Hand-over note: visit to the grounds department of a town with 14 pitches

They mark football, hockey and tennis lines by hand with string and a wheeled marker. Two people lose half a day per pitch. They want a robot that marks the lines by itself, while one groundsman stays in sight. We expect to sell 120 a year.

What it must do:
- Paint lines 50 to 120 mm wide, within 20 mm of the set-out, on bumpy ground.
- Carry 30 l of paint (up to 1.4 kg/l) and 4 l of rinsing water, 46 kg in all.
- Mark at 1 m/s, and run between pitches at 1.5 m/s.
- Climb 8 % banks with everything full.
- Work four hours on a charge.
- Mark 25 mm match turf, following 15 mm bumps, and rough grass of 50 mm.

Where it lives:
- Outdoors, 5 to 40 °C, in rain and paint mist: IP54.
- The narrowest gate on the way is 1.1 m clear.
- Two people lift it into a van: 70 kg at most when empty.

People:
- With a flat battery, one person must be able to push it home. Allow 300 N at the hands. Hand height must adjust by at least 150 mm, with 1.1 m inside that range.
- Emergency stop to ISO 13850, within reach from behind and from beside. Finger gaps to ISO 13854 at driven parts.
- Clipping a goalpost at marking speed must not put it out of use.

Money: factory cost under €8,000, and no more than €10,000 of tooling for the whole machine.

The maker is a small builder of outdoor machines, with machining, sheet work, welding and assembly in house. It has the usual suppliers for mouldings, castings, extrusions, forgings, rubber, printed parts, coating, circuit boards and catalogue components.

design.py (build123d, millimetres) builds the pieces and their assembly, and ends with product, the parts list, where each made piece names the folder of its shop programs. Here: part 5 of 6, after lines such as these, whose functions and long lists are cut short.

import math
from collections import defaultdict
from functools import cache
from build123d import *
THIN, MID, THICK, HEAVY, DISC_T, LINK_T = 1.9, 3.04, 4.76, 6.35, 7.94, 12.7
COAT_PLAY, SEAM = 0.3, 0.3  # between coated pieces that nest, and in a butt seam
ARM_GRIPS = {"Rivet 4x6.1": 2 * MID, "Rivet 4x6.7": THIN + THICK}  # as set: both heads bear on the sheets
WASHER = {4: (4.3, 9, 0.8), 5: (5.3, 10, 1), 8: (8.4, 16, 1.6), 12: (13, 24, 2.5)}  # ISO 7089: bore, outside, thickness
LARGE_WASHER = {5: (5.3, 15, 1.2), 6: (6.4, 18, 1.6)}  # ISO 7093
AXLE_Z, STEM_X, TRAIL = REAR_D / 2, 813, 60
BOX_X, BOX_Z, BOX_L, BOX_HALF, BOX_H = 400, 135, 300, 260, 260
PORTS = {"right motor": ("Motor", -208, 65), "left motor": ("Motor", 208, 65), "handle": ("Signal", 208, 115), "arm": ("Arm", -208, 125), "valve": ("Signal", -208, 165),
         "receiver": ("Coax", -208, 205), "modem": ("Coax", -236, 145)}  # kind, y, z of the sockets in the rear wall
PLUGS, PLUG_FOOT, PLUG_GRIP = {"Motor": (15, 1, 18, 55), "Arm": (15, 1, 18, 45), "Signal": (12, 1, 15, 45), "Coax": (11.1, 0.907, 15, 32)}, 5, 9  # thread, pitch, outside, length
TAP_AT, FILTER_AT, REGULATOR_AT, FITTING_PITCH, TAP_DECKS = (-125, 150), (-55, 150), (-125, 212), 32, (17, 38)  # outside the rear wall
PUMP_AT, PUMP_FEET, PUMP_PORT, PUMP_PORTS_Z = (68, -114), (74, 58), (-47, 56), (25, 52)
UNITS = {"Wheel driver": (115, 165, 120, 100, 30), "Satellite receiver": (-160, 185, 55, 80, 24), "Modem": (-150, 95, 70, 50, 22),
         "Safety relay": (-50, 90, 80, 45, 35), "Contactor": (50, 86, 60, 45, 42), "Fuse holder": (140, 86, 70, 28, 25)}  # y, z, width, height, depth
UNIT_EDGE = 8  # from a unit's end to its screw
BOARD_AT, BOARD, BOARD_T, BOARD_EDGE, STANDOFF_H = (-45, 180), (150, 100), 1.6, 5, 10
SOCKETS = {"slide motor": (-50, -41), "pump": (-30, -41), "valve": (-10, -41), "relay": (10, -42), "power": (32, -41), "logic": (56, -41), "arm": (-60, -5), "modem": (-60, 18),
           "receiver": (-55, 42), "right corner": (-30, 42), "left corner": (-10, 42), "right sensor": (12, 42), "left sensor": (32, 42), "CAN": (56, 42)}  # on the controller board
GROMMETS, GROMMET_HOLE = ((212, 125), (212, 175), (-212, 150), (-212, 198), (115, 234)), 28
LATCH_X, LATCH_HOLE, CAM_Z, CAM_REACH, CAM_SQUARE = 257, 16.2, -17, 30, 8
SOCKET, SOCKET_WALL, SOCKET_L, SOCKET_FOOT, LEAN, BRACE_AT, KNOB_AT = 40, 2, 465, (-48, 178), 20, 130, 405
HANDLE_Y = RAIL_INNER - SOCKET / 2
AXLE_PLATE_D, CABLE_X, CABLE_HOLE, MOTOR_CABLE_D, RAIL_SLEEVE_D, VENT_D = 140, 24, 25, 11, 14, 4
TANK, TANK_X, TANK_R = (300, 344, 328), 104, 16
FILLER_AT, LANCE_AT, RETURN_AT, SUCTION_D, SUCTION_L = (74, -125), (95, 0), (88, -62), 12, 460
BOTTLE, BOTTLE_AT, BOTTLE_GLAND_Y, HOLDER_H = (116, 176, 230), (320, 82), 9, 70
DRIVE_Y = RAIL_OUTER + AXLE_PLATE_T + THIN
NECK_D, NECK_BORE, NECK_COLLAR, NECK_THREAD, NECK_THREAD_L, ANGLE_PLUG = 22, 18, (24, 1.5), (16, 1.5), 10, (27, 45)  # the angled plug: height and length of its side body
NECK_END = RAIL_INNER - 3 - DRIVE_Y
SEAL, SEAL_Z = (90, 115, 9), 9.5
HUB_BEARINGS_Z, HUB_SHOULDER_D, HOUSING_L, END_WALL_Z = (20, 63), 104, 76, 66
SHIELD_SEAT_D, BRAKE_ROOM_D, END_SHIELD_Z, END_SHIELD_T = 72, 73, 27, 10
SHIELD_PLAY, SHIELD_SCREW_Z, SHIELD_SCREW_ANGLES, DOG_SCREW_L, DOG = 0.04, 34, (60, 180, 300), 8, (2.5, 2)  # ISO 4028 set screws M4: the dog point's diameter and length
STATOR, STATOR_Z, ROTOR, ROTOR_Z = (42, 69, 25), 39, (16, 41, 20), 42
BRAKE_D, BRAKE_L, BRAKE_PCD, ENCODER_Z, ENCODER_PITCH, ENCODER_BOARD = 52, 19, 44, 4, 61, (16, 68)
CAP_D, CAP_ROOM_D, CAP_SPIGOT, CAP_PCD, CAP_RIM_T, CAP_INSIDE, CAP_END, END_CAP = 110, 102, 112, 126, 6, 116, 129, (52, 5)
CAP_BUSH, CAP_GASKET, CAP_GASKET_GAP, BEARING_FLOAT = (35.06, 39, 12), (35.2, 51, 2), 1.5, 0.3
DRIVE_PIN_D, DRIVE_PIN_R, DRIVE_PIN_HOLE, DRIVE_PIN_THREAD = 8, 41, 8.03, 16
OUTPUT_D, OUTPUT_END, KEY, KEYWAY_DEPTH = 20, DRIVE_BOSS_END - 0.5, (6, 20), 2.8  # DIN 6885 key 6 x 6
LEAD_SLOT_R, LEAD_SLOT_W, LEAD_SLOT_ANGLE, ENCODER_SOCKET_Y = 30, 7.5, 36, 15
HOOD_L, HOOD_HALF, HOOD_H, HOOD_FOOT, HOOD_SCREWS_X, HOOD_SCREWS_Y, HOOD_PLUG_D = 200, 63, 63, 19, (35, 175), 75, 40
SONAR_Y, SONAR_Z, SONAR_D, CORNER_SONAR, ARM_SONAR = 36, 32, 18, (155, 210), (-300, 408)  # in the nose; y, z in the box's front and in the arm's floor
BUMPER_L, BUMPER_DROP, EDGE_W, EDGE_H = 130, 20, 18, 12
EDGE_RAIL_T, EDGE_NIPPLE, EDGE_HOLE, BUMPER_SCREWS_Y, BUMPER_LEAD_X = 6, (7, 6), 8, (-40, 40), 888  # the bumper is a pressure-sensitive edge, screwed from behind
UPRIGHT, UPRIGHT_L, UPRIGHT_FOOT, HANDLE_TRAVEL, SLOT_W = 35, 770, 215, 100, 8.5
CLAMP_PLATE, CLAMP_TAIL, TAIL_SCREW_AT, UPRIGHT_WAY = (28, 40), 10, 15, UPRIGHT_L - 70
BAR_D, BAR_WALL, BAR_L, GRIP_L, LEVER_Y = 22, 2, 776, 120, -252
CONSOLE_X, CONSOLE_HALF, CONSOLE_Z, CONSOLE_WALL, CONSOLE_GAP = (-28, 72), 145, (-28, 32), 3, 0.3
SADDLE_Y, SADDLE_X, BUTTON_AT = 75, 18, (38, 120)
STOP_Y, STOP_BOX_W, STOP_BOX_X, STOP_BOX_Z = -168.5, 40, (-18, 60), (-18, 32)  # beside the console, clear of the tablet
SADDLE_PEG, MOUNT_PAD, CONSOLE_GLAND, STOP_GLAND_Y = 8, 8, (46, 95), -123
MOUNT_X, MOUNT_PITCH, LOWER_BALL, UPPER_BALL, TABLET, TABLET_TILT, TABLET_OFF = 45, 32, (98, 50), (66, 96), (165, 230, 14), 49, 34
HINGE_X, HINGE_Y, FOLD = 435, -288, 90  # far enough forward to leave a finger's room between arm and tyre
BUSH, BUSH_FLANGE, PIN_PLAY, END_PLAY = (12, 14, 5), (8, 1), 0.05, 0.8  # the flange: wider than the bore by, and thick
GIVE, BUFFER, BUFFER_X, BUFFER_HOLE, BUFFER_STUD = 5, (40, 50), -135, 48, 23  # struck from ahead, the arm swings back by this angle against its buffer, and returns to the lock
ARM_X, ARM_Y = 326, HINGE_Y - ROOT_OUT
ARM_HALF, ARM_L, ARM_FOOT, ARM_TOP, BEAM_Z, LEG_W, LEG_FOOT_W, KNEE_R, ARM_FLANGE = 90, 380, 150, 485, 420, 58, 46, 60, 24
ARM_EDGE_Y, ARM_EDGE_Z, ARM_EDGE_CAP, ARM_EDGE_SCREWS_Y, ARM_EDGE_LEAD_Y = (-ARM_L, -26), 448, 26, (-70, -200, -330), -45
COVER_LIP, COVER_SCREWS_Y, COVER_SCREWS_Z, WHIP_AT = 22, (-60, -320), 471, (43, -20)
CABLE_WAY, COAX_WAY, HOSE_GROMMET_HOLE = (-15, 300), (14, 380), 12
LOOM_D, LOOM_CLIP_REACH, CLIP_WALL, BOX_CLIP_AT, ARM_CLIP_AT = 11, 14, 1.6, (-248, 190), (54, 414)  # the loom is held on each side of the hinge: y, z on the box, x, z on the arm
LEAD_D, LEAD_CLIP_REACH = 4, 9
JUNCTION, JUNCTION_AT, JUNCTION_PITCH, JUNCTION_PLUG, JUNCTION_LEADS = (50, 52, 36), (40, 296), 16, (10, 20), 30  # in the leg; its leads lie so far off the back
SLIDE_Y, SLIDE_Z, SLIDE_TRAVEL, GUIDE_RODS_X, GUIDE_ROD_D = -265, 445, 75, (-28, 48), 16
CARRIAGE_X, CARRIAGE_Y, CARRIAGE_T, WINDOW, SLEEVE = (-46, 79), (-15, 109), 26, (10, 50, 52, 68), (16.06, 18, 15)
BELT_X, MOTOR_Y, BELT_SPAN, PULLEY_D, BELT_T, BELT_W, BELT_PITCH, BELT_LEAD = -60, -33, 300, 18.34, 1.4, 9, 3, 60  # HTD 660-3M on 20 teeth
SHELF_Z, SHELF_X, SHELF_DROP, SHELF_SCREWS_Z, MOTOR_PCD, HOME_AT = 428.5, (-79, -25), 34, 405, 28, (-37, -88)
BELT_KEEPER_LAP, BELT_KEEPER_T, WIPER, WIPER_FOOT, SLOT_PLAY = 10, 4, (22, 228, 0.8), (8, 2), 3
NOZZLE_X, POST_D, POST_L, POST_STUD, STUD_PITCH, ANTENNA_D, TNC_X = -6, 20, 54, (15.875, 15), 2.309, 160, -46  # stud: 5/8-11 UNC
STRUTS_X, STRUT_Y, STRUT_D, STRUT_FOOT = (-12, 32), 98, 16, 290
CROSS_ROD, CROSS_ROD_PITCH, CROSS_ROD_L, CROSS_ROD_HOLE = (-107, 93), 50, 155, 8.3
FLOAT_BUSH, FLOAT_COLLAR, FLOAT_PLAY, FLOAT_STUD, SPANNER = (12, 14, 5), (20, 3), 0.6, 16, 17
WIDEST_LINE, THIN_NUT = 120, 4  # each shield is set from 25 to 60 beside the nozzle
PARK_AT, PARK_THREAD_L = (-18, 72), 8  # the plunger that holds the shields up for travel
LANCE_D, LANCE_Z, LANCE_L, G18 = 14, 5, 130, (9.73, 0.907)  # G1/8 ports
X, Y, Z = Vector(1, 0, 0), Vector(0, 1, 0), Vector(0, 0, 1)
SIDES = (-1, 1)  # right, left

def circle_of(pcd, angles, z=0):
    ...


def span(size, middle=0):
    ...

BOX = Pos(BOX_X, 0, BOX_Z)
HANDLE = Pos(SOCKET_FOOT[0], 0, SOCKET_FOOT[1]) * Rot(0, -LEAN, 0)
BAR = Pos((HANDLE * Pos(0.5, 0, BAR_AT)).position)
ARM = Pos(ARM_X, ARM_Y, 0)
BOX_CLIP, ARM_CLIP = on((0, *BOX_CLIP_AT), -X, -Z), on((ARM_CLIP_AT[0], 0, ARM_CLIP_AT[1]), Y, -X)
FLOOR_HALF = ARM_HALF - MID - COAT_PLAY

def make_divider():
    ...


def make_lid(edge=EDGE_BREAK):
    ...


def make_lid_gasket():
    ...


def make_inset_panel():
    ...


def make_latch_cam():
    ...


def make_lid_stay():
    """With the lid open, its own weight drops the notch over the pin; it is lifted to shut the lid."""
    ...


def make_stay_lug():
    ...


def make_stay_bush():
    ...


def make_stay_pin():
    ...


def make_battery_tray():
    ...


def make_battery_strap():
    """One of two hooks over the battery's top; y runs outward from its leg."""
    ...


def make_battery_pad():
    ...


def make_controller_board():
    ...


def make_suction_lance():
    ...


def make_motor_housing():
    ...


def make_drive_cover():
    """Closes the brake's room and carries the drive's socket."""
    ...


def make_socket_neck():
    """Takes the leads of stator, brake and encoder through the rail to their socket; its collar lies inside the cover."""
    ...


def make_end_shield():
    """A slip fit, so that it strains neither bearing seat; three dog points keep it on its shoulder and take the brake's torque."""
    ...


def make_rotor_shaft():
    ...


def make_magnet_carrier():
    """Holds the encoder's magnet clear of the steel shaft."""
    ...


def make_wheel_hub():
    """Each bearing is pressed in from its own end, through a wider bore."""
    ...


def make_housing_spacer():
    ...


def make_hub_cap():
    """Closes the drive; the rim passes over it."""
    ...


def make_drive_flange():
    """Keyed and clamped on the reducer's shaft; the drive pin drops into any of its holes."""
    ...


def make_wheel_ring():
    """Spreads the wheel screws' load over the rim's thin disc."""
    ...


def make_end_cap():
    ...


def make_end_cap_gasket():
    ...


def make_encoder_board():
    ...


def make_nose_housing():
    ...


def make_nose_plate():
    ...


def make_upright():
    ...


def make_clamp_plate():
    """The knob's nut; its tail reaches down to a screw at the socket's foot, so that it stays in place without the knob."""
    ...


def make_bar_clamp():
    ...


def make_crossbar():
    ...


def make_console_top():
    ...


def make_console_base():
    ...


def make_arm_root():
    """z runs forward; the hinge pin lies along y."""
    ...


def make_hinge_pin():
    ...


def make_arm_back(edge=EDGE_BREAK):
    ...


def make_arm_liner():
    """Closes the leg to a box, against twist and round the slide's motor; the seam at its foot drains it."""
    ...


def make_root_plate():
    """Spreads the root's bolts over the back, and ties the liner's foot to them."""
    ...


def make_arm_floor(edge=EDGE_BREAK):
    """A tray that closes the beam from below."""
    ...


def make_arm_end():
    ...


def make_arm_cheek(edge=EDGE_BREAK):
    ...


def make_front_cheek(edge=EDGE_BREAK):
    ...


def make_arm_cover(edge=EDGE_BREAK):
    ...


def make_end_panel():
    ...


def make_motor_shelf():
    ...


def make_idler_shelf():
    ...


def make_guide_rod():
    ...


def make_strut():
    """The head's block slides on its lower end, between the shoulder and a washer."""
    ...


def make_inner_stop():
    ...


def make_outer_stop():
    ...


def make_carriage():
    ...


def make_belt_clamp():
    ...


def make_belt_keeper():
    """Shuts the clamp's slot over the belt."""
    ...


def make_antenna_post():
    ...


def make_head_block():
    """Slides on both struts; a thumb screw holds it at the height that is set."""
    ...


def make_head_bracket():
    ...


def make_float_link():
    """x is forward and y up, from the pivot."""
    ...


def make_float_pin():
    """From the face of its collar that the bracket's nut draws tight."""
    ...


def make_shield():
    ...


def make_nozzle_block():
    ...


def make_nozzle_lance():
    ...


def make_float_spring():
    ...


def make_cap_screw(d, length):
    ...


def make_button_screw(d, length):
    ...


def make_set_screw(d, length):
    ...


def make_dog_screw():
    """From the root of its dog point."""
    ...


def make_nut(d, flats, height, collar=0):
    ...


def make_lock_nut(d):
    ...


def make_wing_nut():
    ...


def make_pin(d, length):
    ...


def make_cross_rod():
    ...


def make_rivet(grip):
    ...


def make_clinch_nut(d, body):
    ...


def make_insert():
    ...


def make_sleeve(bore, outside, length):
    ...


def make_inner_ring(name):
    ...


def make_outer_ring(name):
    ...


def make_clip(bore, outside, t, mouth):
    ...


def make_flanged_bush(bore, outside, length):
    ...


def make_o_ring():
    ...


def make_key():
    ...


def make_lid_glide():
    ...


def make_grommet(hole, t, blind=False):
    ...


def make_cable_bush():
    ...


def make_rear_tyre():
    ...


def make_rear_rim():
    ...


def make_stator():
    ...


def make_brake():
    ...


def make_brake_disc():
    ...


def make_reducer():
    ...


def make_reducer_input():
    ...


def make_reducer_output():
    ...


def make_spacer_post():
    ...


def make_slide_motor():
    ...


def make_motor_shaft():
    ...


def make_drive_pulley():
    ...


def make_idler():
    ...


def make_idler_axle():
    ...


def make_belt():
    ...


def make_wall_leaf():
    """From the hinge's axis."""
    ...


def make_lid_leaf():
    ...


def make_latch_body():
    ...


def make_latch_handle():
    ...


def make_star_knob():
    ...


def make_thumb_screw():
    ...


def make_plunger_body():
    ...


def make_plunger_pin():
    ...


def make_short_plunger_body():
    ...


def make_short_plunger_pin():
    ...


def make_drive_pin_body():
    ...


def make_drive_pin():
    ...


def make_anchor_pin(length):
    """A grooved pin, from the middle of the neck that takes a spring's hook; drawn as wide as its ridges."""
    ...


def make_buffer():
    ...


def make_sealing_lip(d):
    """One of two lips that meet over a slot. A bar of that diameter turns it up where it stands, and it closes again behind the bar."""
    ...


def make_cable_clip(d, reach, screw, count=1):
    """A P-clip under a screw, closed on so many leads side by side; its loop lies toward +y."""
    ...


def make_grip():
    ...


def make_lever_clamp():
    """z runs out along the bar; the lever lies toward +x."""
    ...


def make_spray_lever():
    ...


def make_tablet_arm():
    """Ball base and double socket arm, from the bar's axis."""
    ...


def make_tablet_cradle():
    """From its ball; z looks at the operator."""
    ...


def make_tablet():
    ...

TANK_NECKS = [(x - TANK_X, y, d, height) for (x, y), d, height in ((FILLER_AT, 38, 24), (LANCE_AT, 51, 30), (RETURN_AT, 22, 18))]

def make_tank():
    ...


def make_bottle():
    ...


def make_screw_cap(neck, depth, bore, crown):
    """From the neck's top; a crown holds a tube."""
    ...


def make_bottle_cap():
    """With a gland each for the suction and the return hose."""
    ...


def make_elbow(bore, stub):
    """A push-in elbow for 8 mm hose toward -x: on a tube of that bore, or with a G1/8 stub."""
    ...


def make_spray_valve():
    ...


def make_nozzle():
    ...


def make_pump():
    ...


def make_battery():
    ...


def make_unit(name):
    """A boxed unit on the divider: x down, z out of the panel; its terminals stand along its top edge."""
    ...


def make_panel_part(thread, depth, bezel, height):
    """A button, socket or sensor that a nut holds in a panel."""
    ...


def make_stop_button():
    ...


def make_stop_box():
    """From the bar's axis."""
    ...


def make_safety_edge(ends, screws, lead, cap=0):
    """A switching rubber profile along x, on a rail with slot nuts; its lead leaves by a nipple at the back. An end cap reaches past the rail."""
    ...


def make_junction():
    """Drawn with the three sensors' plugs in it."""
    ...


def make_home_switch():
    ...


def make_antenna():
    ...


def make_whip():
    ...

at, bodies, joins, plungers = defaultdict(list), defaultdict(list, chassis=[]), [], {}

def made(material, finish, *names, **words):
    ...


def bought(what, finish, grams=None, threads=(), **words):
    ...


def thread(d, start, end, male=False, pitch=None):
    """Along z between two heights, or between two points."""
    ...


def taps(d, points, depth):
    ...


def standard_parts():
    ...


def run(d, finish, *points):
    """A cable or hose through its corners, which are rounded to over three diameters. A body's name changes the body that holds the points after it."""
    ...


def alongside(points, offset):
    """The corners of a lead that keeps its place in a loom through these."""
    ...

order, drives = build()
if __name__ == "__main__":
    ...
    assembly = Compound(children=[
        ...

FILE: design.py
        *[place * make_outer_ring("625") for place in at["Roller outer"]],  # Roller outer
        *[place * make_cap_screw(5, 14) for place in at["Cap screw M5x14"]],  # Cap screw M5x14
        *[place * make_cap_screw(5, 60) for place in at["Cap screw M5x60"]],  # Cap screw M5x60
        *[place * make_safety_edge(span(BUMPER_L), BUMPER_SCREWS_Y, 0) for place in at["Bumper"]],  # Bumper
        *[place * make_grommet(EDGE_HOLE, THICK) for place in at["Deck grommet"]],  # Deck grommet
        *[place * make_sleeve(*LARGE_WASHER[5]) for place in at["Large washer M5"]],  # Large washer M5
        *[place * make_button_screw(6, 20) for place in at["Button screw M6x20"]],  # Button screw M6x20
        *[place * make_sleeve(*LARGE_WASHER[6]) for place in at["Large washer M6"]],  # Large washer M6
        *[place * make_button_screw(5, 16) for place in at["Button screw M5x16"]],  # Button screw M5x16
        *[place * make_lock_nut(6) for place in at["Lock nut M6"]],  # Lock nut M6
        *[place * make_nose_housing() for place in at["Nose housing"]],  # Nose housing
        *[place * make_nose_plate() for place in at["Nose plate"]],  # Nose plate
        *[place * make_grommet(HOOD_PLUG_D, THIN, blind=True) for place in at["Housing plug"]],  # Housing plug
        *[place * make_panel_part(SONAR_D, 36, 22, 2) for place in at["Obstacle sensor"]],  # Obstacle sensor
        *[place * make_nut(18, 24, 4) for place in at["Sensor nut"]],  # Sensor nut
        *[place * make_motor_housing() for place in at["Motor housing"]],  # Motor housing
        *[place * make_stator() for place in at["Wheel stator"]],  # Wheel stator
        *[place * make_rotor_shaft() for place in at["Rotor shaft"]],  # Rotor shaft
        *[place * make_sleeve(*ROTOR) for place in at["Wheel rotor"]],  # Wheel rotor
        *[place * make_magnet_carrier() for place in at["Magnet carrier"]],  # Magnet carrier
        *[place * make_pin(6, 2.5) for place in at["Encoder magnet"]],  # Encoder magnet
        *[place * make_end_shield() for place in at["End shield"]],  # End shield
        *[place * make_dog_screw() for place in at["Dog screw"]],  # Dog screw
        *[place * make_drive_cover() for place in at["Drive cover"]],  # Drive cover
        *[place * make_socket_neck() for place in at["Socket neck"]],  # Socket neck
        *[place * make_brake() for place in at["Brake"]],  # Brake
        *[place * make_brake_disc() for place in at["Brake disc"]],  # Brake disc
        *[place * make_button_screw(3, 25) for place in at["Button screw M3x25"]],  # Button screw M3x25
        *[place * make_spacer_post() for place in at["Spacer post"]],  # Spacer post
        *[place * make_encoder_board() for place in at["Encoder board"]],  # Encoder board
        *[place * make_pin(5, 14) for place in at["Dowel 5x14"]],  # Dowel 5x14
        *[place * make_wheel_hub() for place in at["Wheel hub"]],  # Wheel hub
        *[place * make_sleeve(SEAL[0], SEAL[1] + 0.3, SEAL[2]) for place in at["Hub seal"]],  # Hub seal
        *[place * make_inner_ring("6817") for place in at["Hub bearing inner"]],  # Hub bearing inner
        *[place * make_outer_ring("6817") for place in at["Hub bearing outer"]],  # Hub bearing outer
        *[place * make_housing_spacer() for place in at["Housing spacer"]],  # Housing spacer
        *[place * make_reducer() for place in at["Reducer"]],  # Reducer
        *[place * make_reducer_input() for place in at["Reducer input"]],  # Reducer input
        *[place * make_reducer_output() for place in at["Reducer output"]],  # Reducer output
        *[place * make_key() for place in at["Key"]],  # Key
        *[place * make_rear_rim() for place in at["Rear rim"]],  # Rear rim
        *[place * make_rear_tyre() for place in at["Rear tyre"]],  # Rear tyre
        *[place * make_drive_flange() for place in at["Drive flange"]],  # Drive flange
        *[place * make_hub_cap() for place in at["Hub cap"]],  # Hub cap
        *[place * make_sleeve(*CAP_BUSH) for place in at["Hub cap bush"]],  # Hub cap bush
        *[place * make_drive_pin_body() for place in at["Drive pin body"]],  # Drive pin body
        *[place * make_drive_pin() for place in at["Drive pin"]],  # Drive pin
        *[place * make_o_ring() for place in at["Hub O-ring"]],  # Hub O-ring
        *[place * make_button_screw(5, 14) for place in at["Button screw M5x14"]],  # Button screw M5x14
        *[place * make_wheel_ring() for place in at["Wheel ring"]],  # Wheel ring
        *[place * make_end_cap_gasket() for place in at["End cap gasket"]],  # End cap gasket
        *[place * make_end_cap() for place in at["End cap"]],  # End cap
        *[place * make_button_screw(8, 20) for place in at["Button screw M8x20"]],  # Button screw M8x20
        *[place * make_pump() for place in at["Pump"]],  # Pump
        *[place * make_divider() for place in at["Divider"]],  # Divider
        *[place * make_clinch_nut(4, 7.9) for place in at["Clinch nut M4"]],  # Clinch nut M4
        *[place * make_sleeve(3, 4.2, STANDOFF_H) for place in at["Standoff"]],  # Standoff
        *[place * make_grommet(GROMMET_HOLE, THIN) for place in at["Grommet"]],  # Grommet
        *[place * make_grommet(HOSE_GROMMET_HOLE, MID) for place in at["Hose grommet"]],  # Hose grommet
        *[place * make_cable_bush() for place in at["Cable bush"]],  # Cable bush
        *[place * make_unit("Wheel driver") for place in at["Wheel driver"]],  # Wheel driver
        *[place * make_unit("Satellite receiver") for place in at["Satellite receiver"]],  # Satellite receiver
        *[place * make_unit("Modem") for place in at["Modem"]],  # Modem
        *[place * make_unit("Safety relay") for place in at["Safety relay"]],  # Safety relay
        *[place * make_unit("Contactor") for place in at["Contactor"]],  # Contactor
        *[place * make_unit("Fuse holder") for place in at["Fuse holder"]],  # Fuse holder
        *[place * make_controller_board() for place in at["Controller board"]],  # Controller board
        *[place * make_battery_tray() for place in at["Battery tray"]],  # Battery tray
        *[place * make_battery() for place in at["Battery"]],  # Battery
        *[place * make_battery_strap() for place in at["Battery strap"]],  # Battery strap
        *[place * make_battery_pad() for place in at["Battery pad"]],  # Battery pad
        *[place * make_clinch_nut(5, 8.7) for place in at["Clinch nut M5"]],  # Clinch nut M5
        *[place * make_button_screw(5, 10) for place in at["Button screw M5x10"]],  # Button screw M5x10
        *[place * make_lid() for place in at["Lid"]],  # Lid
        *[place * make_inset_panel() for place in at["Inset panel"]],  # Inset panel
        *[place * make_rivet(3.9) for place in at["Rivet 4x3.9"]],  # Rivet 4x3.9
        *[place * make_stay_lug() for place in at["Stay lug"]],  # Stay lug
        *[place * make_wall_leaf() for place in at["Wall leaf"]],  # Wall leaf
        *[place * make_lid_leaf() for place in at["Lid leaf"]],  # Lid leaf
        *[place * make_rivet(3.1) for place in at["Rivet 4x3.1"]],  # Rivet 4x3.1
        *[place * make_latch_body() for place in at["Latch body"]],  # Latch body
        *[place * make_latch_handle() for place in at["Latch handle"]],  # Latch handle
        *[place * make_latch_cam() for place in at["Latch cam"]],  # Latch cam
        *[place * make_sleeve(*WASHER[5]) for place in at["Washer M5"]],  # Washer M5
        *[place * make_stay_bush() for place in at["Stay bush"]],  # Stay bush
        *[place * make_lid_stay() for place in at["Lid stay"]],  # Lid stay
        *[place * make_button_screw(5, 20) for place in at["Button screw M5x20"]],  # Button screw M5x20
        *[place * make_lock_nut(5) for place in at["Lock nut M5"]],  # Lock nut M5
        *[place * make_lid_gasket() for place in at["Lid gasket"]],  # Lid gasket
        *[place * make_lid_glide() for place in at["Lid glide"]],  # Lid glide
        *[place * make_stay_pin() for place in at["Stay pin"]],  # Stay pin
        *[place * make_button_screw(5, 12) for place in at["Button screw M5x12"]],  # Button screw M5x12
        *[place * make_arm_back() for place in at["Arm back"]],  # Arm back
        *[place * make_arm_cheek() for place in at["Arm cheek"]],  # Arm cheek
        *[place * make_front_cheek() for place in at["Front cheek"]],  # Front cheek
        *[place * make_safety_edge(ARM_EDGE_Y, ARM_EDGE_SCREWS_Y, ARM_EDGE_LEAD_Y, ARM_EDGE_CAP) for place in at["Arm edge"]],  # Arm edge
        *[place * make_button_screw(5, 8) for place in at["Button screw M5x8"]],  # Button screw M5x8
        *[place * make_arm_liner() for place in at["Arm liner"]],  # Arm liner
        *[place * make_arm_floor() for place in at["Arm floor"]],  # Arm floor
        *[place * make_rivet(8.2) for place in at["Rivet 4x8.2"]],  # Rivet 4x8.2
        *[place * make_root_plate() for place in at["Root plate"]],  # Root plate
        *[place * make_junction() for place in at["Arm junction"]],  # Arm junction
        *[place * make_rivet(ARM_GRIPS["Rivet 4x6.7"]) for place in at["Rivet 4x6.7"]],  # Rivet 4x6.7
        *[place * make_rivet(ARM_GRIPS["Rivet 4x6.1"]) for place in at["Rivet 4x6.1"]],  # Rivet 4x6.1
        *[place * make_arm_root() for place in at["Arm root"]],  # Arm root
        *[place * make_flanged_bush(*BUSH) for place in at["Flanged bush"]],  # Flanged bush
        *[place * make_sleeve(*WASHER[8]) for place in at["Washer M8"]],  # Washer M8
        *[place * make_buffer() for place in at["Arm buffer"]],  # Arm buffer
        *[place * make_motor_shelf() for place in at["Motor shelf"]],  # Motor shelf
        *[place * make_slide_motor() for place in at["Slide motor"]],  # Slide motor
        *[place * make_motor_shaft() for place in at["Slide motor shaft"]],  # Slide motor shaft
        *[place * make_button_screw(3, 8) for place in at["Button screw M3x8"]],  # Button screw M3x8
        *[place * make_drive_pulley() for place in at["Drive pulley"]],  # Drive pulley
        *[place * make_set_screw(3, 5) for place in at["Set screw M3x5"]],  # Set screw M3x5
        *[place * make_home_switch() for place in at["Home switch"]],  # Home switch
        *[place * make_nut(8, 13, 4) for place in at["Fine nut M8"]],  # Fine nut M8
        *[place * make_guide_rod() for place in at["Guide rod"]],  # Guide rod
        *[place * make_inner_stop() for place in at["Inner stop"]],  # Inner stop
        *[place * make_carriage() for place in at["Carriage"]],  # Carriage
        *[place * make_sleeve(*SLEEVE) for place in at["Slide bush"]],  # Slide bush
        *[place * make_belt_clamp() for place in at["Belt clamp"]],  # Belt clamp
        *[place * make_belt_keeper() for place in at["Belt keeper"]],  # Belt keeper
        *[place * make_button_screw(4, 12) for place in at["Button screw M4x12"]],  # Button screw M4x12
        *[place * make_sleeve(*WASHER[4]) for place in at["Washer M4"]],  # Washer M4
        *[place * make_button_screw(4, 20) for place in at["Button screw M4x20"]],  # Button screw M4x20
        *[place * make_strut() for place in at["Strut"]],  # Strut
        *[place * make_cap_screw(6, 40) for place in at["Cap screw M6x40"]],  # Cap screw M6x40
        *[place * make_antenna_post() for place in at["Antenna post"]],  # Antenna post
        *[place * make_outer_stop() for place in at["Outer stop"]],  # Outer stop
        *[place * make_arm_end() for place in at["Arm end"]],  # Arm end
        *[place * make_idler_shelf() for place in at["Idler shelf"]],  # Idler shelf
        *[place * make_idler_axle() for place in at["Idler axle"]],  # Idler axle
        *[place * make_idler() for place in at["Idler"]],  # Idler
        *[place * make_cap_screw(5, 35) for place in at["Cap screw M5x35"]],  # Cap screw M5x35
        *[place * make_belt() for place in at["Belt"]],  # Belt
        *[place * make_end_panel() for place in at["End panel"]],  # End panel
        *[place * make_head_bracket() for place in at["Head bracket"]],  # Head bracket
        *[place * make_head_block() for place in at["Head block"]],  # Head block
        *[place * make_short_plunger_body() for place in at["Short plunger body"]],  # Short plunger body
        *[place * make_short_plunger_pin() for place in at["Short plunger pin"]],  # Short plunger pin
        *[place * make_anchor_pin(16) for place in at["Spring post"]],  # Spring post
        *[place * make_float_link() for place in at["Float link"]],  # Float link
        *[place * make_flanged_bush(*FLOAT_BUSH) for place in at["Float bush"]],  # Float bush
        *[place * make_anchor_pin(30) for place in at["Stop post"]],  # Stop post
        *[place * make_cross_rod() for place in at["Cross rod"]],  # Cross rod
        *[place * make_shield() for place in at["Shield"]],  # Shield
        *[place * make_nut(8, 13, THIN_NUT) for place in at["Thin nut M8"]],  # Thin nut M8
        *[place * make_nozzle_block() for place in at["Nozzle block"]],  # Nozzle block
        *[place * make_nozzle_lance() for place in at["Nozzle lance"]],  # Nozzle lance
        *[place * make_elbow(8, 7) for place in at["Lance elbow"]],  # Lance elbow
        *[place * make_spray_valve() for place in at["Spray valve"]],  # Spray valve
        *[place * make_nozzle() for place in at["Nozzle"]],  # Nozzle
        *[place * make_thumb_screw() for place in at["Thumb screw"]],  # Thumb screw
        *[place * make_wing_nut() for place in at["Wing nut"]],  # Wing nut
        *[place * make_float_pin() for place in at["Float pin"]],  # Float pin
        *[place * make_button_screw(6, 12) for place in at["Button screw M6x12"]],  # Button screw M6x12
        *[place * make_float_spring() for place in at["Float spring"]],  # Float spring
        *[place * make_cap_screw(6, 16) for place in at["Cap screw M6x16"]],  # Cap screw M6x16
        *[place * make_arm_cover() for place in at["Arm cover"]],  # Arm cover
        *[place * make_sealing_lip(POST_D) for place in at["Slot wiper"]],  # Slot wiper
        *[place * make_sealing_lip(STRUT_D) for place in at["Floor wiper"]],  # Floor wiper
        *[place * make_whip() for place in at["Whip antenna"]],  # Whip antenna
        *[place * make_cable_clip(LEAD_D, LEAD_CLIP_REACH, 4) for place in at["Cable clip"]],  # Cable clip
        *[place * make_cable_clip(LEAD_D, LEAD_CLIP_REACH, 4, 2) for place in at["Twin clip"]],  # Twin clip
        *[place * make_cable_clip(LOOM_D, LOOM_CLIP_REACH, 5) for place in at["Loom clip"]],  # Loom clip
        *[place * make_button_screw(4, 10) for place in at["Button screw M4x10"]],  # Button screw M4x10

        *[place * make_antenna() for place in at["Antenna"]],  # Antenna
        *[place * make_hinge_pin() for place in at["Hinge pin"]],  # Hinge pin
        *[place * make_clip(8, 16, 1, 6.8) for place in at["E-clip"]],  # E-clip
        *[place * make_nut(12, 18, 6) for place in at["Plunger nut"]],  # Plunger nut
        *[place * make_plunger_body() for place in at["Plunger body"]],  # Plunger body
        *[place * make_plunger_pin() for place in at["Plunger pin"]],  # Plunger pin
        *[place * make_crossbar() for place in at["Crossbar"]],  # Crossbar
        *[place * make_bar_clamp() for place in at["Bar clamp"]],  # Bar clamp
        *[place * make_upright() for place in at["Upright"]],  # Upright
        *[place * make_grommet(HOSE_GROMMET_HOLE, SOCKET_WALL) for place in at["Upright grommet"]],  # Upright grommet
        *[place * make_grommet(HOSE_GROMMET_HOLE, SOCKET_WALL, blind=True) for place in at["Blind grommet"]],  # Blind grommet
        *[place * make_button_screw(6, 45) for place in at["Button screw M6x45"]],  # Button screw M6x45
        *[place * make_lever_clamp() for place in at["Lever clamp"]],  # Lever clamp
        *[place * make_spray_lever() for place in at["Spray lever"]],  # Spray lever
        *[place * make_grip() for place in at["Grip"]],  # Grip
        *[place * make_console_top() for place in at["Console top"]],  # Console top
        *[place * make_insert() for place in at["Insert"]],  # Insert
        *[place * make_stop_button() for place in at["Stop button"]],  # Stop button
        *[place * make_panel_part(16, 22, 19, 3) for place in at["Reset button"]],  # Reset button
        *[place * make_nut(16, 19, 3) for place in at["Button nut"]],  # Button nut
        *[place * make_tablet_arm() for place in at["Tablet arm"]],  # Tablet arm
        *[place * make_tablet_cradle() for place in at["Tablet cradle"]],  # Tablet cradle
        *[place * make_console_base() for place in at["Console base"]],  # Console base
        *[place * make_cap_screw(4, 30) for place in at["Cap screw M4x30"]],  # Cap screw M4x30
        *[place * make_clamp_plate() for place in at["Clamp plate"]],  # Clamp plate
        *[place * make_sleeve(5.3, 10, SOCKET_WALL) for place in at["Tail spacer"]],  # Tail spacer
        *[place * make_stop_box() for place in at["Stop box"]],  # Stop box
        *[place * make_star_knob() for place in at["Star knob"]],  # Star knob
        *[place * make_tablet() for place in at["Tablet"]],  # Tablet
        *[place * make_bottle() for place in at["Flush bottle"]],  # Flush bottle
        *[place * make_bottle_cap() for place in at["Bottle cap"]],  # Bottle cap
        *[place * make_tank() for place in at["Tank"]],  # Tank
        *[place * make_screw_cap(38, 20, 0, 0) for place in at["Filler cap"]],  # Filler cap
        *[place * make_screw_cap(51, 26, SUCTION_D - 0.05, 34) for place in at["Lance cap"]],  # Lance cap
        *[place * make_screw_cap(22, 14, 8, 20) for place in at["Return cap"]],  # Return cap
        *[place * make_suction_lance() for place in at["Suction lance"]],  # Suction lance
        *[place * make_elbow(SUCTION_D - 0.05, 0) for place in at["Suction elbow"]],  # Suction elbow
    ])

    GREY, DARK, BLACK, RED, WHITE = "#7f8d8c paint", "#46525f paint", "#1c1d20 paint", "#c8283c paint", "#f0eee6 plastic"
    ALU, SHEET, STAINLESS, STEEL = "aluminium 6061-T6", "aluminium 5052-H32", "stainless steel 304", "mild steel S235"
    fitting = taps(4, [(0, s * FITTING_PITCH / 2) for s in SIDES], 8)
    unit = lambda name, what, finish, grams: bought(what, finish, grams, taps(4, [(0, s * (UNITS[name][2] / 2 - UNIT_EDGE)) for s in SIDES], 8))
    pair = lambda what, **parts: {name.replace("_", " "): bought(what, *words) for name, words in parts.items()}
    shaft_end = OUTPUT_END - HOUSING_L
    cap = lambda neck, depth: [thread(neck, -depth, 0, pitch=3)]
    neck = lambda x, y, d, height, top: thread(d, (x, y, top + height), (x, y, top + 2), True, 3)
    connectors = {"Motor": ("M15, keyed, IP67, 3 poles of 20 A (30 A peak) and 12 signal poles", 35), "Arm": ("M15, keyed apart from the motors', IP67, 12 poles of 5 A", 30),
                  "Signal": ("M12, keyed, IP67, 8 poles of 4 A", 18), "Coax": ("TNC, IP67", 14)}
    pieces = {
        **made(ALU, DARK, "Side rail", "Rail sleeve", "Rear tube", "Socket brace", "Handle socket", "Axle plate"),
        **made(SHEET, DARK, "Socket gusset", "Cradle strap", "Rear strap", "Tank tray", "Bottle holder"),
        **made(SHEET, GREY, "Box shell", "Right side", "Left side", "Nose deck", "Nose cheek", "Arm back", "Arm cheek", "Front cheek", "Arm liner", "Arm floor", "Arm end", "Head bracket"),
        **made(SHEET, "#a9b4b8 paint", "Nose housing", "Nose plate", "Arm cover"),
        **made(SHEET, RED, "Lid"),
        **made(SHEET, "aluminium", "Rail shim", "Bracket spacer", "Pump well", "Divider", "Battery tray", "Battery strap", "Motor shelf", "Idler shelf", "Drive cover", "Root plate"),
        **made(ALU, "aluminium", "Motor housing", "End shield", "Magnet carrier", "Wheel hub", "Housing spacer", "Head tube", "Outer spacer", "Carriage", "Float link", "Nozzle block", "Strut", "End cap",
               "Socket neck", "Head block"),
        **made(ALU, "#6b5d60 paint", "Hub cap", "Wheel ring"),
        **made(ALU, GREY, "Arm root"),
        **made(ALU, BLACK, "Upright", "Crossbar", "Bar clamp", "Antenna post"),
        **made(STAINLESS, "stainless steel", "Latch cam", "Latch keeper", "Lid stay", "Stay lug", "Stay bush", "Stay pin", "Suction lance", "Inner spacer", "Disc spacer", "Centring rod", "Roller spacer", "Centring spring", "Axle spacer", "Axle sleeve",
               "Hinge bracket", "Hinge pin", "Guide rod", "Float pin", "Shield", "Nozzle lance", "Float spring"),
        **made(STEEL, "zinc steel", "Fork crown", "Fork leg", "Clamp plate"),
        **made("structural steel S355", "zinc steel", "Stem"),
        **made("steel C45", "zinc steel", "Notched disc", "Drive flange"),
        **made("steel C45", "steel", "Rotor shaft"),
        **made("acetal (POM)", "black plastic", "Rod guide", "End panel"),
        **made("ABS", "#c8283c plastic", "Inset panel"),
        **made("PA12", "#3f4c52 plastic", "Console top", "Console base", "Belt clamp", "Belt keeper"),
        **made("rubber EPDM", "black rubber", "Inner stop", "Outer stop"),
        **made("foam", "black foam", "Lid gasket", "Battery pad"),
        **made("felt", "grey felt", "End cap gasket"),
        **made("FR4", "green", "Controller board", "Encoder board"),
        **standard_parts(),
        **{name: bought(f"RIVET 4x{grip:g}", "aluminium") for name, grip in ARM_GRIPS.items()},
        **{f"{name} {side}": bought(f"BEARING {size}", "steel") for name, size in (("Stem bearing", 6005), ("Small bearing", 6001), ("Roller", 625)) for side in ("inner", "outer")},  # all sealed on both sides (2RS) and greased for life
        **pair("sealed ball bearing 6817-2RS C3, 85 x 110 x 13", Hub_bearing_inner=("steel", 105), Hub_bearing_outer=("steel", 165)),
        **pair("wheel 4.00-8, turf tyre on rim 2.50-8", Rear_rim=("#aab2ba paint", 1150), Rear_tyre=("#8b9794 rubber", 1950)),
        **pair("wheel 4.10/3.50-4, ribbed tyre on plastic rim", Front_rim=("#59625f plastic", 260), Front_tyre=("black rubber", 850)),
        **pair("frameless brushless motor 69 x 25, 24 V 250 W 3000 rpm, 0.8 N m, 1.6 N m peak, Hall sensors", Wheel_stator=("copper", 390), Wheel_rotor=("steel", 160)),
        **pair("spring-applied brake 24 V 8 W, 1.3 N m", Brake=("blackened steel", 230), Brake_disc=("steel", 30)),
        **pair("two-stage planetary reducer 90, 30:1, 45 N m, keyed 20 mm shaft", Reducer=("blackened steel", 850), Reducer_input=("steel", 25),
               Reducer_output=("steel", 260, [thread(8, shaft_end, shaft_end - 18)])),
        **pair("planetary gear motor 36 with encoder, IP54, 24 V 40 W, 14:1, 200 rpm, 0.7 N m, 1 N m peak", Slide_motor=("steel", 400, taps(3, circle_of(MOTOR_PCD, (45, 135, 225, 315)), -7)), Slide_motor_shaft=("steel", 14)),
        **pair("idler pulley HTD 3M, 20 teeth, on stainless ball bearings", Idler_axle=("stainless steel", 9), Idler=("aluminium", 9)),
        **pair("stainless piano hinge 480, offset leaves", Wall_leaf=("stainless steel", 170), Lid_leaf=("stainless steel", 140)),
        **pair("quarter-turn latch with L-handle and friction spring, M16", Latch_body=("black plastic", 20, [thread(16, 0, -13, True, 1.5)]),
               Latch_handle=("black plastic", 60, [thread(5, CAM_Z - THIN, CAM_Z - THIN + 12)])),
        **pair("spring index plunger M12 x 1.5 with rest position, hardened pin 6", Plunger_body=("stainless steel", 20, [thread(12, 15, -THICK, True, 1.5)]), Plunger_pin=("black plastic", 18)),
        **pair("short spring index plunger M12 x 1.5 with collar and rest position, hardened pin 6",
               Short_plunger_body=("stainless steel", 12, [thread(12, 0, -PARK_THREAD_L, True, 1.5)]), Short_plunger_pin=("black plastic", 12)),
        **pair("sealed spring index plunger M16 x 1.5 with collar and rest position, hardened pin 8",
               Drive_pin_body=("stainless steel", 26, [thread(DRIVE_PIN_THREAD, 0, CAP_INSIDE - CAP_END, True, 1.5)]), Drive_pin=("black plastic", 20)),
        **pair("spray lever with return spring and micro switch 24 V 1 A, for a 22 mm bar", Lever_clamp=("black plastic", 35), Spray_lever=("black plastic", 20)),
        **pair("tablet spring clip on a 25 mm friction ball mount", Tablet_arm=("black plastic", 260, taps(5, [(MOUNT_X, s * MOUNT_PITCH / 2, CONSOLE_Z[1]) for s in SIDES], 8)), Tablet_cradle=("black plastic", 190)),
        "Axle bolt": bought("hexagon bolt ISO 4014, M12 x 130, 8.8", "zinc steel", 130, [thread(12, -94, -130, True)]),
        "Plunger nut": bought("ISO4035 M12x1.5", "stainless steel"),
        "Hub O-ring": bought("ORING 108x2", "black rubber", material="rubber NBR"),
        "Large washer M5": bought("large washer ISO 7093, 5", "stainless steel", 1.5),
        "Large washer M6": bought("large washer ISO 7093, 6", "stainless steel", 2.8),
        "Dog screw": bought("set screw with dog point ISO 4028, M4 x 8", "stainless steel", 0.5, [thread(4, DOG_SCREW_L - DOG[1], 0, True)]),
        **{name: bought(f"pressure-sensitive safety edge {EDGE_W} x {EDGE_H} x {length} on its rail, 8k2, IP65, with lead", "black plastic", grams, taps(5, [(x, 0) for x in screws], EDGE_RAIL_T + 1))
           for name, length, grams, screws in (("Bumper", BUMPER_L, 35, BUMPER_SCREWS_Y), ("Arm edge", ARM_EDGE_Y[1] - ARM_EDGE_Y[0], 90, ARM_EDGE_SCREWS_Y))},
        "Tail spacer": bought("spacer 5.3 x 10 x 2", "stainless steel", 0.9),
        "Arm buffer": bought("rubber buffer 40 x 50, 55 Shore A, with stud M8 x 23", "black rubber", 100, [thread(8, 0, -BUFFER_STUD, True)], material="rubber NR"),
        **{name: bought(f"self-adhesive extruded sealing lip {WIPER[0]} x {WIPER_FOOT[1]}, slip-coated, cut to {WIPER[1]}", "black rubber", 8, material="rubber EPDM") for name in ("Slot wiper", "Floor wiper")},
        "Cable clip": bought("nylon P-clip 4", "black plastic", 1),
        "Twin clip": bought("nylon P-clip for two leads of 4", "black plastic", 1),
        "Loom clip": bought("rubber-lined P-clip DIN 3016, 11 x 12", "black plastic", 6),
        "Lid glide": bought("nylon push-in button for a 4.2 mm hole", WHITE, 0.2, material="PA6"),
        "Breather": bought("membrane vent M12 x 1, IP67", "black plastic", 3, [thread(12, 0, -10, True, 1)]),
        "Drain plug": bought("breather drain plug M12 x 1, IP66", "black plastic", 4, [thread(12, 0, -10, True, 1)]),
        "Cross rod": bought(f"ROD M8x{CROSS_ROD_L}", "stainless steel"),
        "Wing nut": bought("DIN315 M8", "stainless steel"),
        "Fine nut M8": bought("ISO4035 M8x1", "stainless steel"),
        "Standoff": bought(f"STANDOFF M3x{STANDOFF_H}", "stainless steel"),
        "Insert": bought("INSERT M4x8", "brass"),
        "E-clip": bought("DIN6799 8", "stainless steel", flexible=True),
        "Encoder magnet": bought("MAGNET 6x2.5", "nickel"),
        "Circlip": bought("circlip DIN 472, 47 x 1.75", "blackened steel", 6),
        "Key": bought("parallel key DIN 6885 B, 6 x 6 x 20", "steel", 5.6),
        "Hub seal": bought("shaft seal 90 x 115 x 9", "black rubber", 55, material="rubber NBR"),
        "Spacer post": bought("hexagon spacer M3 x 23, male-female", "brass", 4, [thread(3, 0, -6, True), thread(3, END_SHIELD_Z - ENCODER_Z, END_SHIELD_Z - ENCODER_Z - 8)]),
        "Flanged bush": bought("flanged polymer bush 12 x 14 x 5", "#d8c878 plastic", 1, material="acetal (POM)"),
        "Float bush": bought("flanged polymer bush 12 x 14 x 5", "#d8c878 plastic", 1, material="acetal (POM)"),
        "Slide bush": bought("polymer sleeve bush 16 x 18 x 15", "#d8c878 plastic", 1, material="acetal (POM)"),
        "Hub cap bush": bought("polymer sleeve bush 35 x 39 x 12", "#d8c878 plastic", 4, material="acetal (POM)"),
        "Drive pulley": bought("pulley HTD 3M, 20 teeth, bore 8", "aluminium", 10, [thread(3, (7.5, 0, -10), (4, 0, -10))]),
        "Belt": bought("toothed belt HTD 660-3M, 9 wide", "black rubber", 15, material="rubber CR"),
        "Tube plug": bought("ribbed tube plug 50 x 25", "black plastic", 8),
        "Gland": bought("cable gland M16 x 1.5, IP68, for 4 to 9", "black plastic", 7, [thread(16, 0, -10, True, 1.5)]),
        "Gland nut": bought("lock nut M16 x 1.5", "brass", 7, [thread(16, 0, 5, pitch=1.5)]),
        **{f"{kind} socket": bought(f"panel socket {what}", "nickel", grams, [thread(16, 0, -10, True, 1.5), thread(PLUGS[kind][0], PLUG_FOOT, PLUG_FOOT + PLUG_GRIP, True, PLUGS[kind][1])])
           for kind, (what, grams) in connectors.items()},
        **{f"{kind} plug": bought(f"cable plug {what}", "black plastic", grams, [thread(PLUGS[kind][0], PLUG_FOOT, PLUG_FOOT + PLUG_GRIP, pitch=PLUGS[kind][1])])
           for kind, (what, grams) in connectors.items()},
        "Drive plug": bought(f"angled cable plug {connectors['Motor'][0]}", "black plastic", 45, [thread(PLUGS["Motor"][0], PLUG_FOOT, PLUG_FOOT + PLUG_GRIP, pitch=PLUGS["Motor"][1])]),
        "Socket nut": bought("panel nut M12 x 1", "brass", 2, [thread(12, 0, 3, pitch=1)]),
        "Button nut": bought("panel nut M16 x 1", "brass", 3, [thread(16, 0, 3, pitch=1)]),
        "Sensor nut": bought("panel nut M18 x 1", "brass", 6, [thread(18, 0, 4, pitch=1)]),
        "Panel nut": bought("panel nut M22 x 1", "black plastic", 3, [thread(22, 0, 5, pitch=1)]),
        "Grommet": bought("open grommet for a 28 mm hole", "black rubber", 2, material="rubber EPDM"),
        "Deck grommet": bought("open grommet for an 8 mm hole", "black rubber", 1, material="rubber EPDM"),
        "Wall plug": bought("blind grommet for a 12 mm hole, grey", "#a9b4b8 rubber", 1, material="rubber EPDM"),
        "Hose grommet": bought("open grommet for a 12 mm hole", "black rubber", 1, material="rubber EPDM"),
        "Upright grommet": bought("open grommet for a 12 mm hole in a 2 mm wall", "black rubber", 1, material="rubber EPDM"),
        "Blind grommet": bought("blind grommet for a 12 mm hole in a 2 mm wall", "black rubber", 1, material="rubber EPDM"),
        "Housing plug": bought("blind grommet for a 40 mm hole", "#a9b4b8 rubber", 3, material="rubber EPDM"),
        "Cable bush": bought("rubber sleeve 21.5 x 25 x 31 with collar", "black rubber", 5, material="rubber EPDM"),
        "Grip": bought("handlebar grip 22 x 120", "black rubber", 50, material="rubber EPDM"),
        "Star knob": bought("star knob 44 with stud M8 x 16", "black plastic", 32, [thread(8, 0, -16, True)]),
        "Thumb screw": bought("star knob 20 with brass-tipped stud M5 x 12", "black plastic", 6, [thread(5, 0, -12, True)]),
        "Spring post": bought("grooved pin with neck DIN 1469 C, 6 x 16", "stainless steel", 3.4),
        "Stop post": bought("grooved pin with neck DIN 1469 C, 6 x 30", "stainless steel", 6.5),
        "Tank": bought("paint container 30 l, HDPE", "#e6ded2 plastic", 1350, [neck(*n, TANK[2]) for n in TANK_NECKS], material="HDPE"),
        "Flush bottle": bought("water canister 4 l, HDPE", WHITE, 220, [neck(0, 0, 38, 24, BOTTLE[2])], material="HDPE"),
        "Filler cap": bought("vented screw cap 38", "#f0481e plastic", 12, cap(38, 20), material="HDPE"),
        "Bottle cap": bought("vented screw cap 38 with two hose glands", WHITE, 18, cap(38, 18), material="HDPE"),
        "Lance cap": bought("screw cap 51 with tube gland 12", WHITE, 30, cap(51, 26), material="HDPE"),
        "Return cap": bought("screw cap 22 with hose gland", "#a01818 plastic", 8, cap(22, 14), material="HDPE"),
        "Suction elbow": bought("push-in elbow 12 to 8", "#3a3a3e plastic", 12, material="acetal (POM)"),
        "Lance elbow": bought("push-in elbow G1/8 to 8", WHITE, 12, [thread(G18[0], 0, -7, True, G18[1])], material="acetal (POM)"),
        "Changeover tap": bought("twin three-way ball tap with one handle, 8 mm push-in", "black plastic", 125, fitting),
        "Filter": bought("line strainer 50 mesh, 8 mm push-in", "black plastic", 90, fitting),
        "Regulator": bought("bypass pressure regulator 1 to 4.1 bar with gauge", "black plastic", 190, fitting),
        "Pump": bought("diaphragm pump 24 V 48 W, 3.8 l/min, 4.1 bar, on rubber feet", "#2b2d30 plastic", 750, taps(4, [(i * PUMP_FEET[0] / 2, j * PUMP_FEET[1] / 2) for i in SIDES for j in SIDES], 8)),
        "Spray valve": bought("solenoid valve 24 V 6 W, normally closed, G1/8, 6 bar", "black plastic", 160, [thread(G18[0], 0, 7, True, G18[1]), thread(G18[0], -30, -21, False, G18[1])]),
        "Nozzle": bought("flat-fan ceramic nozzle with strainer in a bayonet holder, G1/8", "#d8b020 plastic", 30, [thread(G18[0], 0, 7, True, G18[1])]),
        "Battery": bought("LiFePO4 battery 25.6 V 30 Ah, 768 Wh, 60 A, with protection board, thermistor and a 10 A fuse in its charging lead", "#22262c plastic", 6900),
        "Wheel driver": unit("Wheel driver", "two-channel brushless motor driver 24 V, 2 x 30 A, CAN, safe torque off, two brake outputs with a supply of their own", BLACK, 450),
        "Satellite receiver": unit("Satellite receiver", "RTK GNSS receiver with inertial unit, 5 V 2 W", "aluminium", 130),
        "Modem": unit("Modem", "LTE and Bluetooth modem 5 V 3 W", "#30445c plastic", 90),
        "Safety relay": unit("Safety relay", "two-channel safety relay 24 V 2 W with two inputs for 8k2 edges, reset, feedback loop and three safety contacts", "#e0c020 plastic", 150),
        "Contactor": unit("Contactor", "sealed contactor 24 V coil, 100 A, with precharge, mirror contact and second contact 10 A", "black plastic", 260),
        "Fuse holder": unit("Fuse holder", "fuse block with MIDI fuse 40 A and blade fuse 10 A", "black plastic", 50),
        "Main switch": bought("battery isolator switch 48 V 100 A", "#c02020 plastic", 90, [thread(22, 0, -14, True, 1)]),
        "Charge socket": bought("sealed charging socket 29 V 10 A, with cap", "black plastic", 14, [thread(12, 0, -12, True, 1)]),
        "Stop button": bought("emergency stop button 22 mm, IP66, latching, two NC contacts 24 V 3 A", "#801818 plastic", 45, [thread(22, 0, -14, True, 1)]),
        "Stop box": bought("one-button enclosure 40 wide, IP66, with gland and clamp for a 22 mm bar", "#3f4c52 plastic", 75, [thread(22, (BUTTON_AT[0], 0, STOP_BOX_Z[1]), (BUTTON_AT[0], 0, STOP_BOX_Z[1] - 8), pitch=1)]),
        "Reset button": bought("push button 16 mm, 24 V 2 A", "black plastic", 14, [thread(16, 0, -12, True, 1)]),
        "Obstacle sensor": bought("ultrasonic sensor M18, 2 m, IP67, 24 V 0.5 W", "black plastic", 30, [thread(18, 0, -30, True, 1)]),
        "Home switch": bought("all-metal inductive switch M8 x 22, 2 mm on aluminium, IP67, 24 V 0.2 W", "stainless steel", 12, [thread(8, 0, -20, True, 1)]),
        "Arm junction": bought("junction box IP67 with terminals and three keyed M8 sockets", "black plastic", 60, taps(4, [(s * JUNCTION_PITCH, 0) for s in SIDES], 9)),
        "Antenna": bought("multi-band GNSS antenna 160, 5/8-11 UNC, TNC", WHITE, 400, [thread(POST_STUD[0], 0, 17, pitch=STUD_PITCH)]),
        "Whip antenna": bought("LTE whip antenna 122", "#30343a plastic", 20, [thread(8, 0, -10, True, 1)]),
        "Tablet": bought("rugged tablet 8 inch with its own battery", "black plastic", 620),
    }
    pieces["Antenna post"]["threads"] = [thread(POST_STUD[0], POST_L + 4.15, POST_L + POST_STUD[1], True, STUD_PITCH)]
    pieces["Nozzle lance"]["threads"] = [thread(G18[0], 0, 9, pitch=G18[1]), thread(G18[0], LANCE_L, LANCE_L - 9, pitch=G18[1])]

    # Supply: battery 25.6 V, 30 Ah -> main switch -> fuse block -> 10 A to the controller board (logic rail 24 V 2 A), and 40 A through the contactor to the wheel driver.
    # The controller board makes 5 V 2 A (receiver, modem) and 3.3 V 0.3 A (processor, CAN) from the logic rail.
    # Wheel motors, 13 A each and 26 A peak, their Hall sensors, encoder boards (5 V) and brakes (0.35 A): wheel driver, by one 11 mm hybrid cable each (3 x 2.5 mm2 and 12 signal cores).
    # That cable has a plug at each end. In the drive, each lead is crimped straight into a contact of the socket, with no splice; inside the box the cores run without the sheath.
    # Drives, arm and handle unplug at the box's rear wall.
    # Slide motor, 1.7 A and 3.5 A peak, and its 5 V encoder (divided down to 3.3 V): the controller's bridge, by the 6 mm arm cable. Home switch: controller input, by the same cable.
    # Pump, 2 A, and spray valve, 0.25 A: the controller's two switches, behind the contactor's second contact like its bridge, by their own 4 mm leads.
    # Two stop buttons in series (two channels; on the bar, and on the box's left side) and the reset button: safety relay, by the 6 mm handle cable and a 4 mm lead.
    # The pressure-sensitive edges on nose and arm: the safety relay's two 8k2 inputs, by a 3 mm lead (the left nose gland has an insert for two) and by two cores of the arm cable.
    # The relay's contacts drop the contactor, the driver's safe-torque-off inputs and the brakes' supply, so drives and pump stop, and brakes and valve close, whatever the motors feed back.
    # The contactor's mirror contact lies in the relay's reset loop, in the coil's lead.
    # Five obstacle sensors, 0.02 A each: controller inputs, by 4 mm leads from the nose and the box's front corners, and by the arm cable from the arm.
    # Spray lever: controller input, by the handle cable. Antennas: coaxial leads to receiver and modem.
    CABLE, PLUS, HOSE = "black rubber", "red rubber", "#f2efe2 plastic"
    up = lambda x, y, z: tuple((HANDLE * Pos(x, y, z)).position)
    bar = lambda x, y, z: tuple((BAR * Pos(x, y, z)).position)
    outside = lambda name: (BOX_X - PLUGS[PORTS[name][0]][3], PORTS[name][1], BOX_Z + PORTS[name][2])
    inside = lambda name, x=10: (BOX_X + x, PORTS[name][1], BOX_Z + PORTS[name][2])
    rearward = lambda name, x: (x, *outside(name)[1:])
    arm = lambda x, y, z: (ARM_X + x, y, z)
    plug = lambda name, x=576: (x, BOARD_AT[0] + SOCKETS[name][0], BOX_Z + BOARD_AT[1] + SOCKETS[name][1])
    in_hub = lambda s, x, y, z: (x, s * (DRIVE_Y + z), AXLE_Z - s * y)
    # The loom rises from the box's clip to the hinge's axis and turns there to the arm's clip, so that folding only twists it.
    lift, nozzle_y = CLIP_WALL + LOOM_D / 2, ARM_Y + SLIDE_Y
    low, high = ((frame * clip * Pos(0, LOOM_CLIP_REACH, lift)).position for frame, clip in ((BOX, BOX_CLIP), (ARM, ARM_CLIP)))
    spine = [low - Z * 32 - X * 62, low - Z * 32, low + Z * 16, (HINGE_X, HINGE_Y, low.Z + 56), (HINGE_X, high.Y + 6, high.Z), high + X * 14, high - X * 10]
    strands = {"arm": (0, 0, -2.5), "valve": (0, 3.3, 1.2), "receiver": (0, 0, 3.5), "modem": (0, -3.3, 1.2)}
    loom = lambda name: [outside(name), rearward(name, (way := alongside(spine, strands[name]))[0].X), *way[:4], "arm", *way[4:]]
    clipped = lambda y, k: arm(-ARM_HALF - COAT_PLAY - THIN - CLIP_WALL - LEAD_D / 2, y, COVER_SCREWS_Z + LEAD_CLIP_REACH + k * LEAD_D)
    leads_y, junction_x = ARM_Y - MID - JUNCTION_LEADS, JUNCTION_AT[0] - JUNCTION[0] / 2
    branch = lambda k, rise=0: arm(JUNCTION_AT[0] + k * JUNCTION_PITCH, leads_y, JUNCTION_AT[1] + JUNCTION[1] / 2 + JUNCTION_PLUG[1] + rise)
    plug_y = DRIVE_Y + NECK_END - ANGLE_PLUG[0]
    contacts = NECK_END + NECK_THREAD_L
    cables = [
        *[run(MOTOR_CABLE_D, CABLE, (CABLE_X + ANGLE_PLUG[1], s * plug_y, AXLE_Z), (105, s * plug_y, AXLE_Z), (190, s * 205, 155), rearward(f"{name} motor", 290), outside(f"{name} motor"))
          for s, name in zip(SIDES, drives)],  # the sag lets either plug be drawn
        run(8, CABLE, inside("right motor"), inside("right motor", 70), (515, -216, 281), (595, -216, 281), (628, -150, 300), (628, 85, 300), (628, 85, 380), (570, 85, 380), (570, 85, 349)),
        run(8, CABLE, inside("left motor"), inside("left motor", 70), (515, 215, 255), (596, 215, 255), (628, 160, 300), (628, 160, 380), (570, 160, 380), (570, 160, 349)),
        *[run(6, CABLE, in_hub(s, CABLE_X + 1, 0, contacts), in_hub(s, LEAD_SLOT_R - 0.5, 0, 0), in_hub(s, LEAD_SLOT_R, 0, STATOR_Z)) for s in SIDES],  # phases and Hall sensors, in one sleeve
        *[run(2, CABLE, in_hub(s, CABLE_X - 2, 4, contacts), in_hub(s, CABLE_X - 2, 4, 5.5), in_hub(s, 14, 25, 5.5), in_hub(s, 0, 25, 5.5), in_hub(s, 0, ENCODER_SOCKET_Y + 2, 5.5)) for s in SIDES],  # encoders
        *[run(2, CABLE, in_hub(s, CABLE_X - 2, -4, contacts), in_hub(s, CABLE_X - 2, -4, 4.5), in_hub(s, 27, -19, 4.5), in_hub(s, 27, -19, 18), in_hub(s, 21, -15, 18)) for s in SIDES],  # brakes
        run(6, PLUS, (511, 160, 315), (492, 165, 320), (495, 195, 325), (495, 224, 325)),  # battery to switch
        run(6, PLUS, (505, 224, 325), (505, 200, 325), (535, 208, 316), (606, 210, 312), (612, 185, 240), (606, 150, 231), (574, 150, 231)),  # switch to fuse
        run(6, PLUS, (574, 125, 231), (620, 125, 231), (620, 61, 222), (598, 61, 222)),  # fuse to contactor
        run(6, PLUS, (598, 39, 221), (620, 39, 224), (645, 60, 270), (645, 135, 300), (640, 135, 375), (570, 135, 375), (570, 135, 349)),  # contactor to driver
        run(6, CABLE, (519, 20, 317), (519, 20, 372), (519, 115, 372), (570, 115, 372), (570, 115, 349)),  # battery minus to driver
        run(4, CABLE, (470, 244, 270), (470, 224, 270), (470, 224, 372), (500, 20, 372), (500, 20, 330), (514, 20, 316)),  # charging, minus
        run(4, PLUS, (475, 244, 270), (475, 224, 270), (475, 224, 364), (515, 160, 364), (515, 160, 316)),  # charging, plus
        run(4, PLUS, (574, 112, 231), (604, 108, 236), (608, 20, 255), plug("logic", 602), plug("logic")),  # 10 A fuse to the controller board
        run(4, CABLE, (570, 108, 349), (570, 108, 368), (602, 90, 368), (606, 30, 300), plug("logic", 598), plug("logic")),  # its minus
        run(4, PLUS, (598, 39, 224), (614, 32, 232), (614, 0, 256), plug("power", 602), plug("power")),  # the controller's power rail, out to the contactor's second contact and back
        run(4, CABLE, (570, 65, 349), (570, 65, 370), (600, 45, 374), plug("CAN", 600), plug("CAN")),  # CAN
        run(4, CABLE, (574, -25, 239.5), (606, -25, 241), (606, 12, 226), (579, 12, 221), (578, 30, 221)),  # contactor coil
        run(4, CABLE, (574, -32, 239.5), (612, -32, 241), (618, 40, 290), (612, 74, 372), (570, 74, 372), (570, 74, 349)),  # safe torque off and the brakes' supply
        run(4, CABLE, (444, 226, 335), (444, 205, 335), (490, 196, 345), (515, 216, 306), (600, 216, 306), (642, 150, 285), (642, -62, 256), (600, -62, 241), (574, -62, 239.5)),  # the box's stop button
        run(4, CABLE, (574, -45, 239.5), (604, -45, 241), plug("relay", 604), plug("relay")),  # relay supply and state
        run(4, CABLE, (570, -145, 360), (570, -145, 380), (600, -128, 378), plug("receiver", 600), plug("receiver")),  # receiver
        run(4, CABLE, (574, -130, 250), (604, -130, 250), (606, -128, 310), plug("modem", 604), plug("modem")),  # modem
        run(4, CABLE, "handle", bar(BUTTON_AT[0], STOP_Y, -2), bar(BUTTON_AT[0], STOP_Y, -82), bar(CONSOLE_GLAND[0], STOP_GLAND_Y, -82), bar(CONSOLE_GLAND[0], STOP_GLAND_Y, 6), bar(BUTTON_AT[0], -100, 6)),  # the bar's stop button
        run(6, CABLE, "handle", bar(BUTTON_AT[0], -100, 6), bar(*CONSOLE_GLAND, 6), bar(*CONSOLE_GLAND, -80), up(58, HANDLE_Y, UPRIGHT_FOOT + UPRIGHT_WAY),  # handle cable
            up(-3, HANDLE_Y, UPRIGHT_FOOT + UPRIGHT_WAY), up(-3, HANDLE_Y, UPRIGHT_FOOT + 10), "chassis", up(-3, HANDLE_Y, 60), up(-3, HANDLE_Y, -60),  # it slides in the socket, and the loop below gives
            (110, 188, 122), (130, 186, 250), rearward("handle", 290), outside("handle")),
        run(6, CABLE, inside("handle"), inside("handle", 80), (515, 208, 266), (605, 208, 266), (636, 150, 262), (636, -70, 250), (600, -70, 241), (574, -70, 240.5)),
        run(3, CABLE, "handle", bar(*BUTTON_AT, 10), bar(*BUTTON_AT, -2), bar(*CONSOLE_GLAND, -2), bar(*CONSOLE_GLAND, -16)),  # reset button, into the handle cable
        run(4, CABLE, "handle", bar(8, LEVER_Y + 8, -30), bar(58, LEVER_Y + 12, -36), bar(72, -150, -70), bar(CONSOLE_GLAND[0], -CONSOLE_GLAND[1], -74),
            bar(CONSOLE_GLAND[0], -CONSOLE_GLAND[1], 2), bar(BUTTON_AT[0] + 5, -70, 4)),  # spray lever
        run(4, CABLE, plug("slide motor"), plug("slide motor", 596), plug("arm", 596), plug("arm", 578)),  # slide motor, into the arm cable
        run(6, CABLE, plug("arm"), plug("arm", 612), (614, -150, 282), (596, -207, 289), (510, -207, 289), inside("arm", 70), inside("arm")),
        run(6, CABLE, *loom("arm"), arm(CABLE_WAY[0], -300, 428), arm(CABLE_WAY[0], -270, 370), arm(CABLE_WAY[0], -270, CABLE_WAY[1]), arm(CABLE_WAY[0], leads_y, CABLE_WAY[1]),
            arm(junction_x, leads_y, CABLE_WAY[1])),  # arm cable
        run(6, CABLE, "arm", arm(junction_x, leads_y, 280), arm(BELT_X, leads_y, 280), arm(BELT_X, leads_y, 327.5)),  # slide motor and its encoder
        run(3, CABLE, "arm", branch(-1), branch(-1, 14), arm(-32, leads_y, 358), arm(-32, leads_y, 398), arm(HOME_AT[0], ARM_Y + HOME_AT[1], 398), arm(HOME_AT[0], ARM_Y + HOME_AT[1], 409)),  # home switch
        run(4, CABLE, "arm", branch(0), branch(0, 25), arm(66, leads_y, 380), arm(66, leads_y, 402), arm(66, -562, 402), arm(36, -586, ARM_SONAR[1]),
            arm(36, ARM_Y + ARM_SONAR[0], ARM_SONAR[1]), arm(FLOOR_HALF - 36, ARM_Y + ARM_SONAR[0], ARM_SONAR[1])),  # the arm's obstacle sensor
        run(3, CABLE, "arm", branch(1), branch(1, 10), arm(73, -356, 368), arm(73, ARM_Y + ARM_EDGE_LEAD_Y, ARM_EDGE_Z),
            arm(ARM_HALF - EDGE_NIPPLE[1], ARM_Y + ARM_EDGE_LEAD_Y, ARM_EDGE_Z)),  # the arm's edge
        run(3, CABLE, (410, -213, 260), (470, -214, 258), (510, -215, 279), (600, -215, 279), (604, -120, 236), (600, -80, 240), (574, -80, 239.5)),  # its cores, from the socket to the safety relay
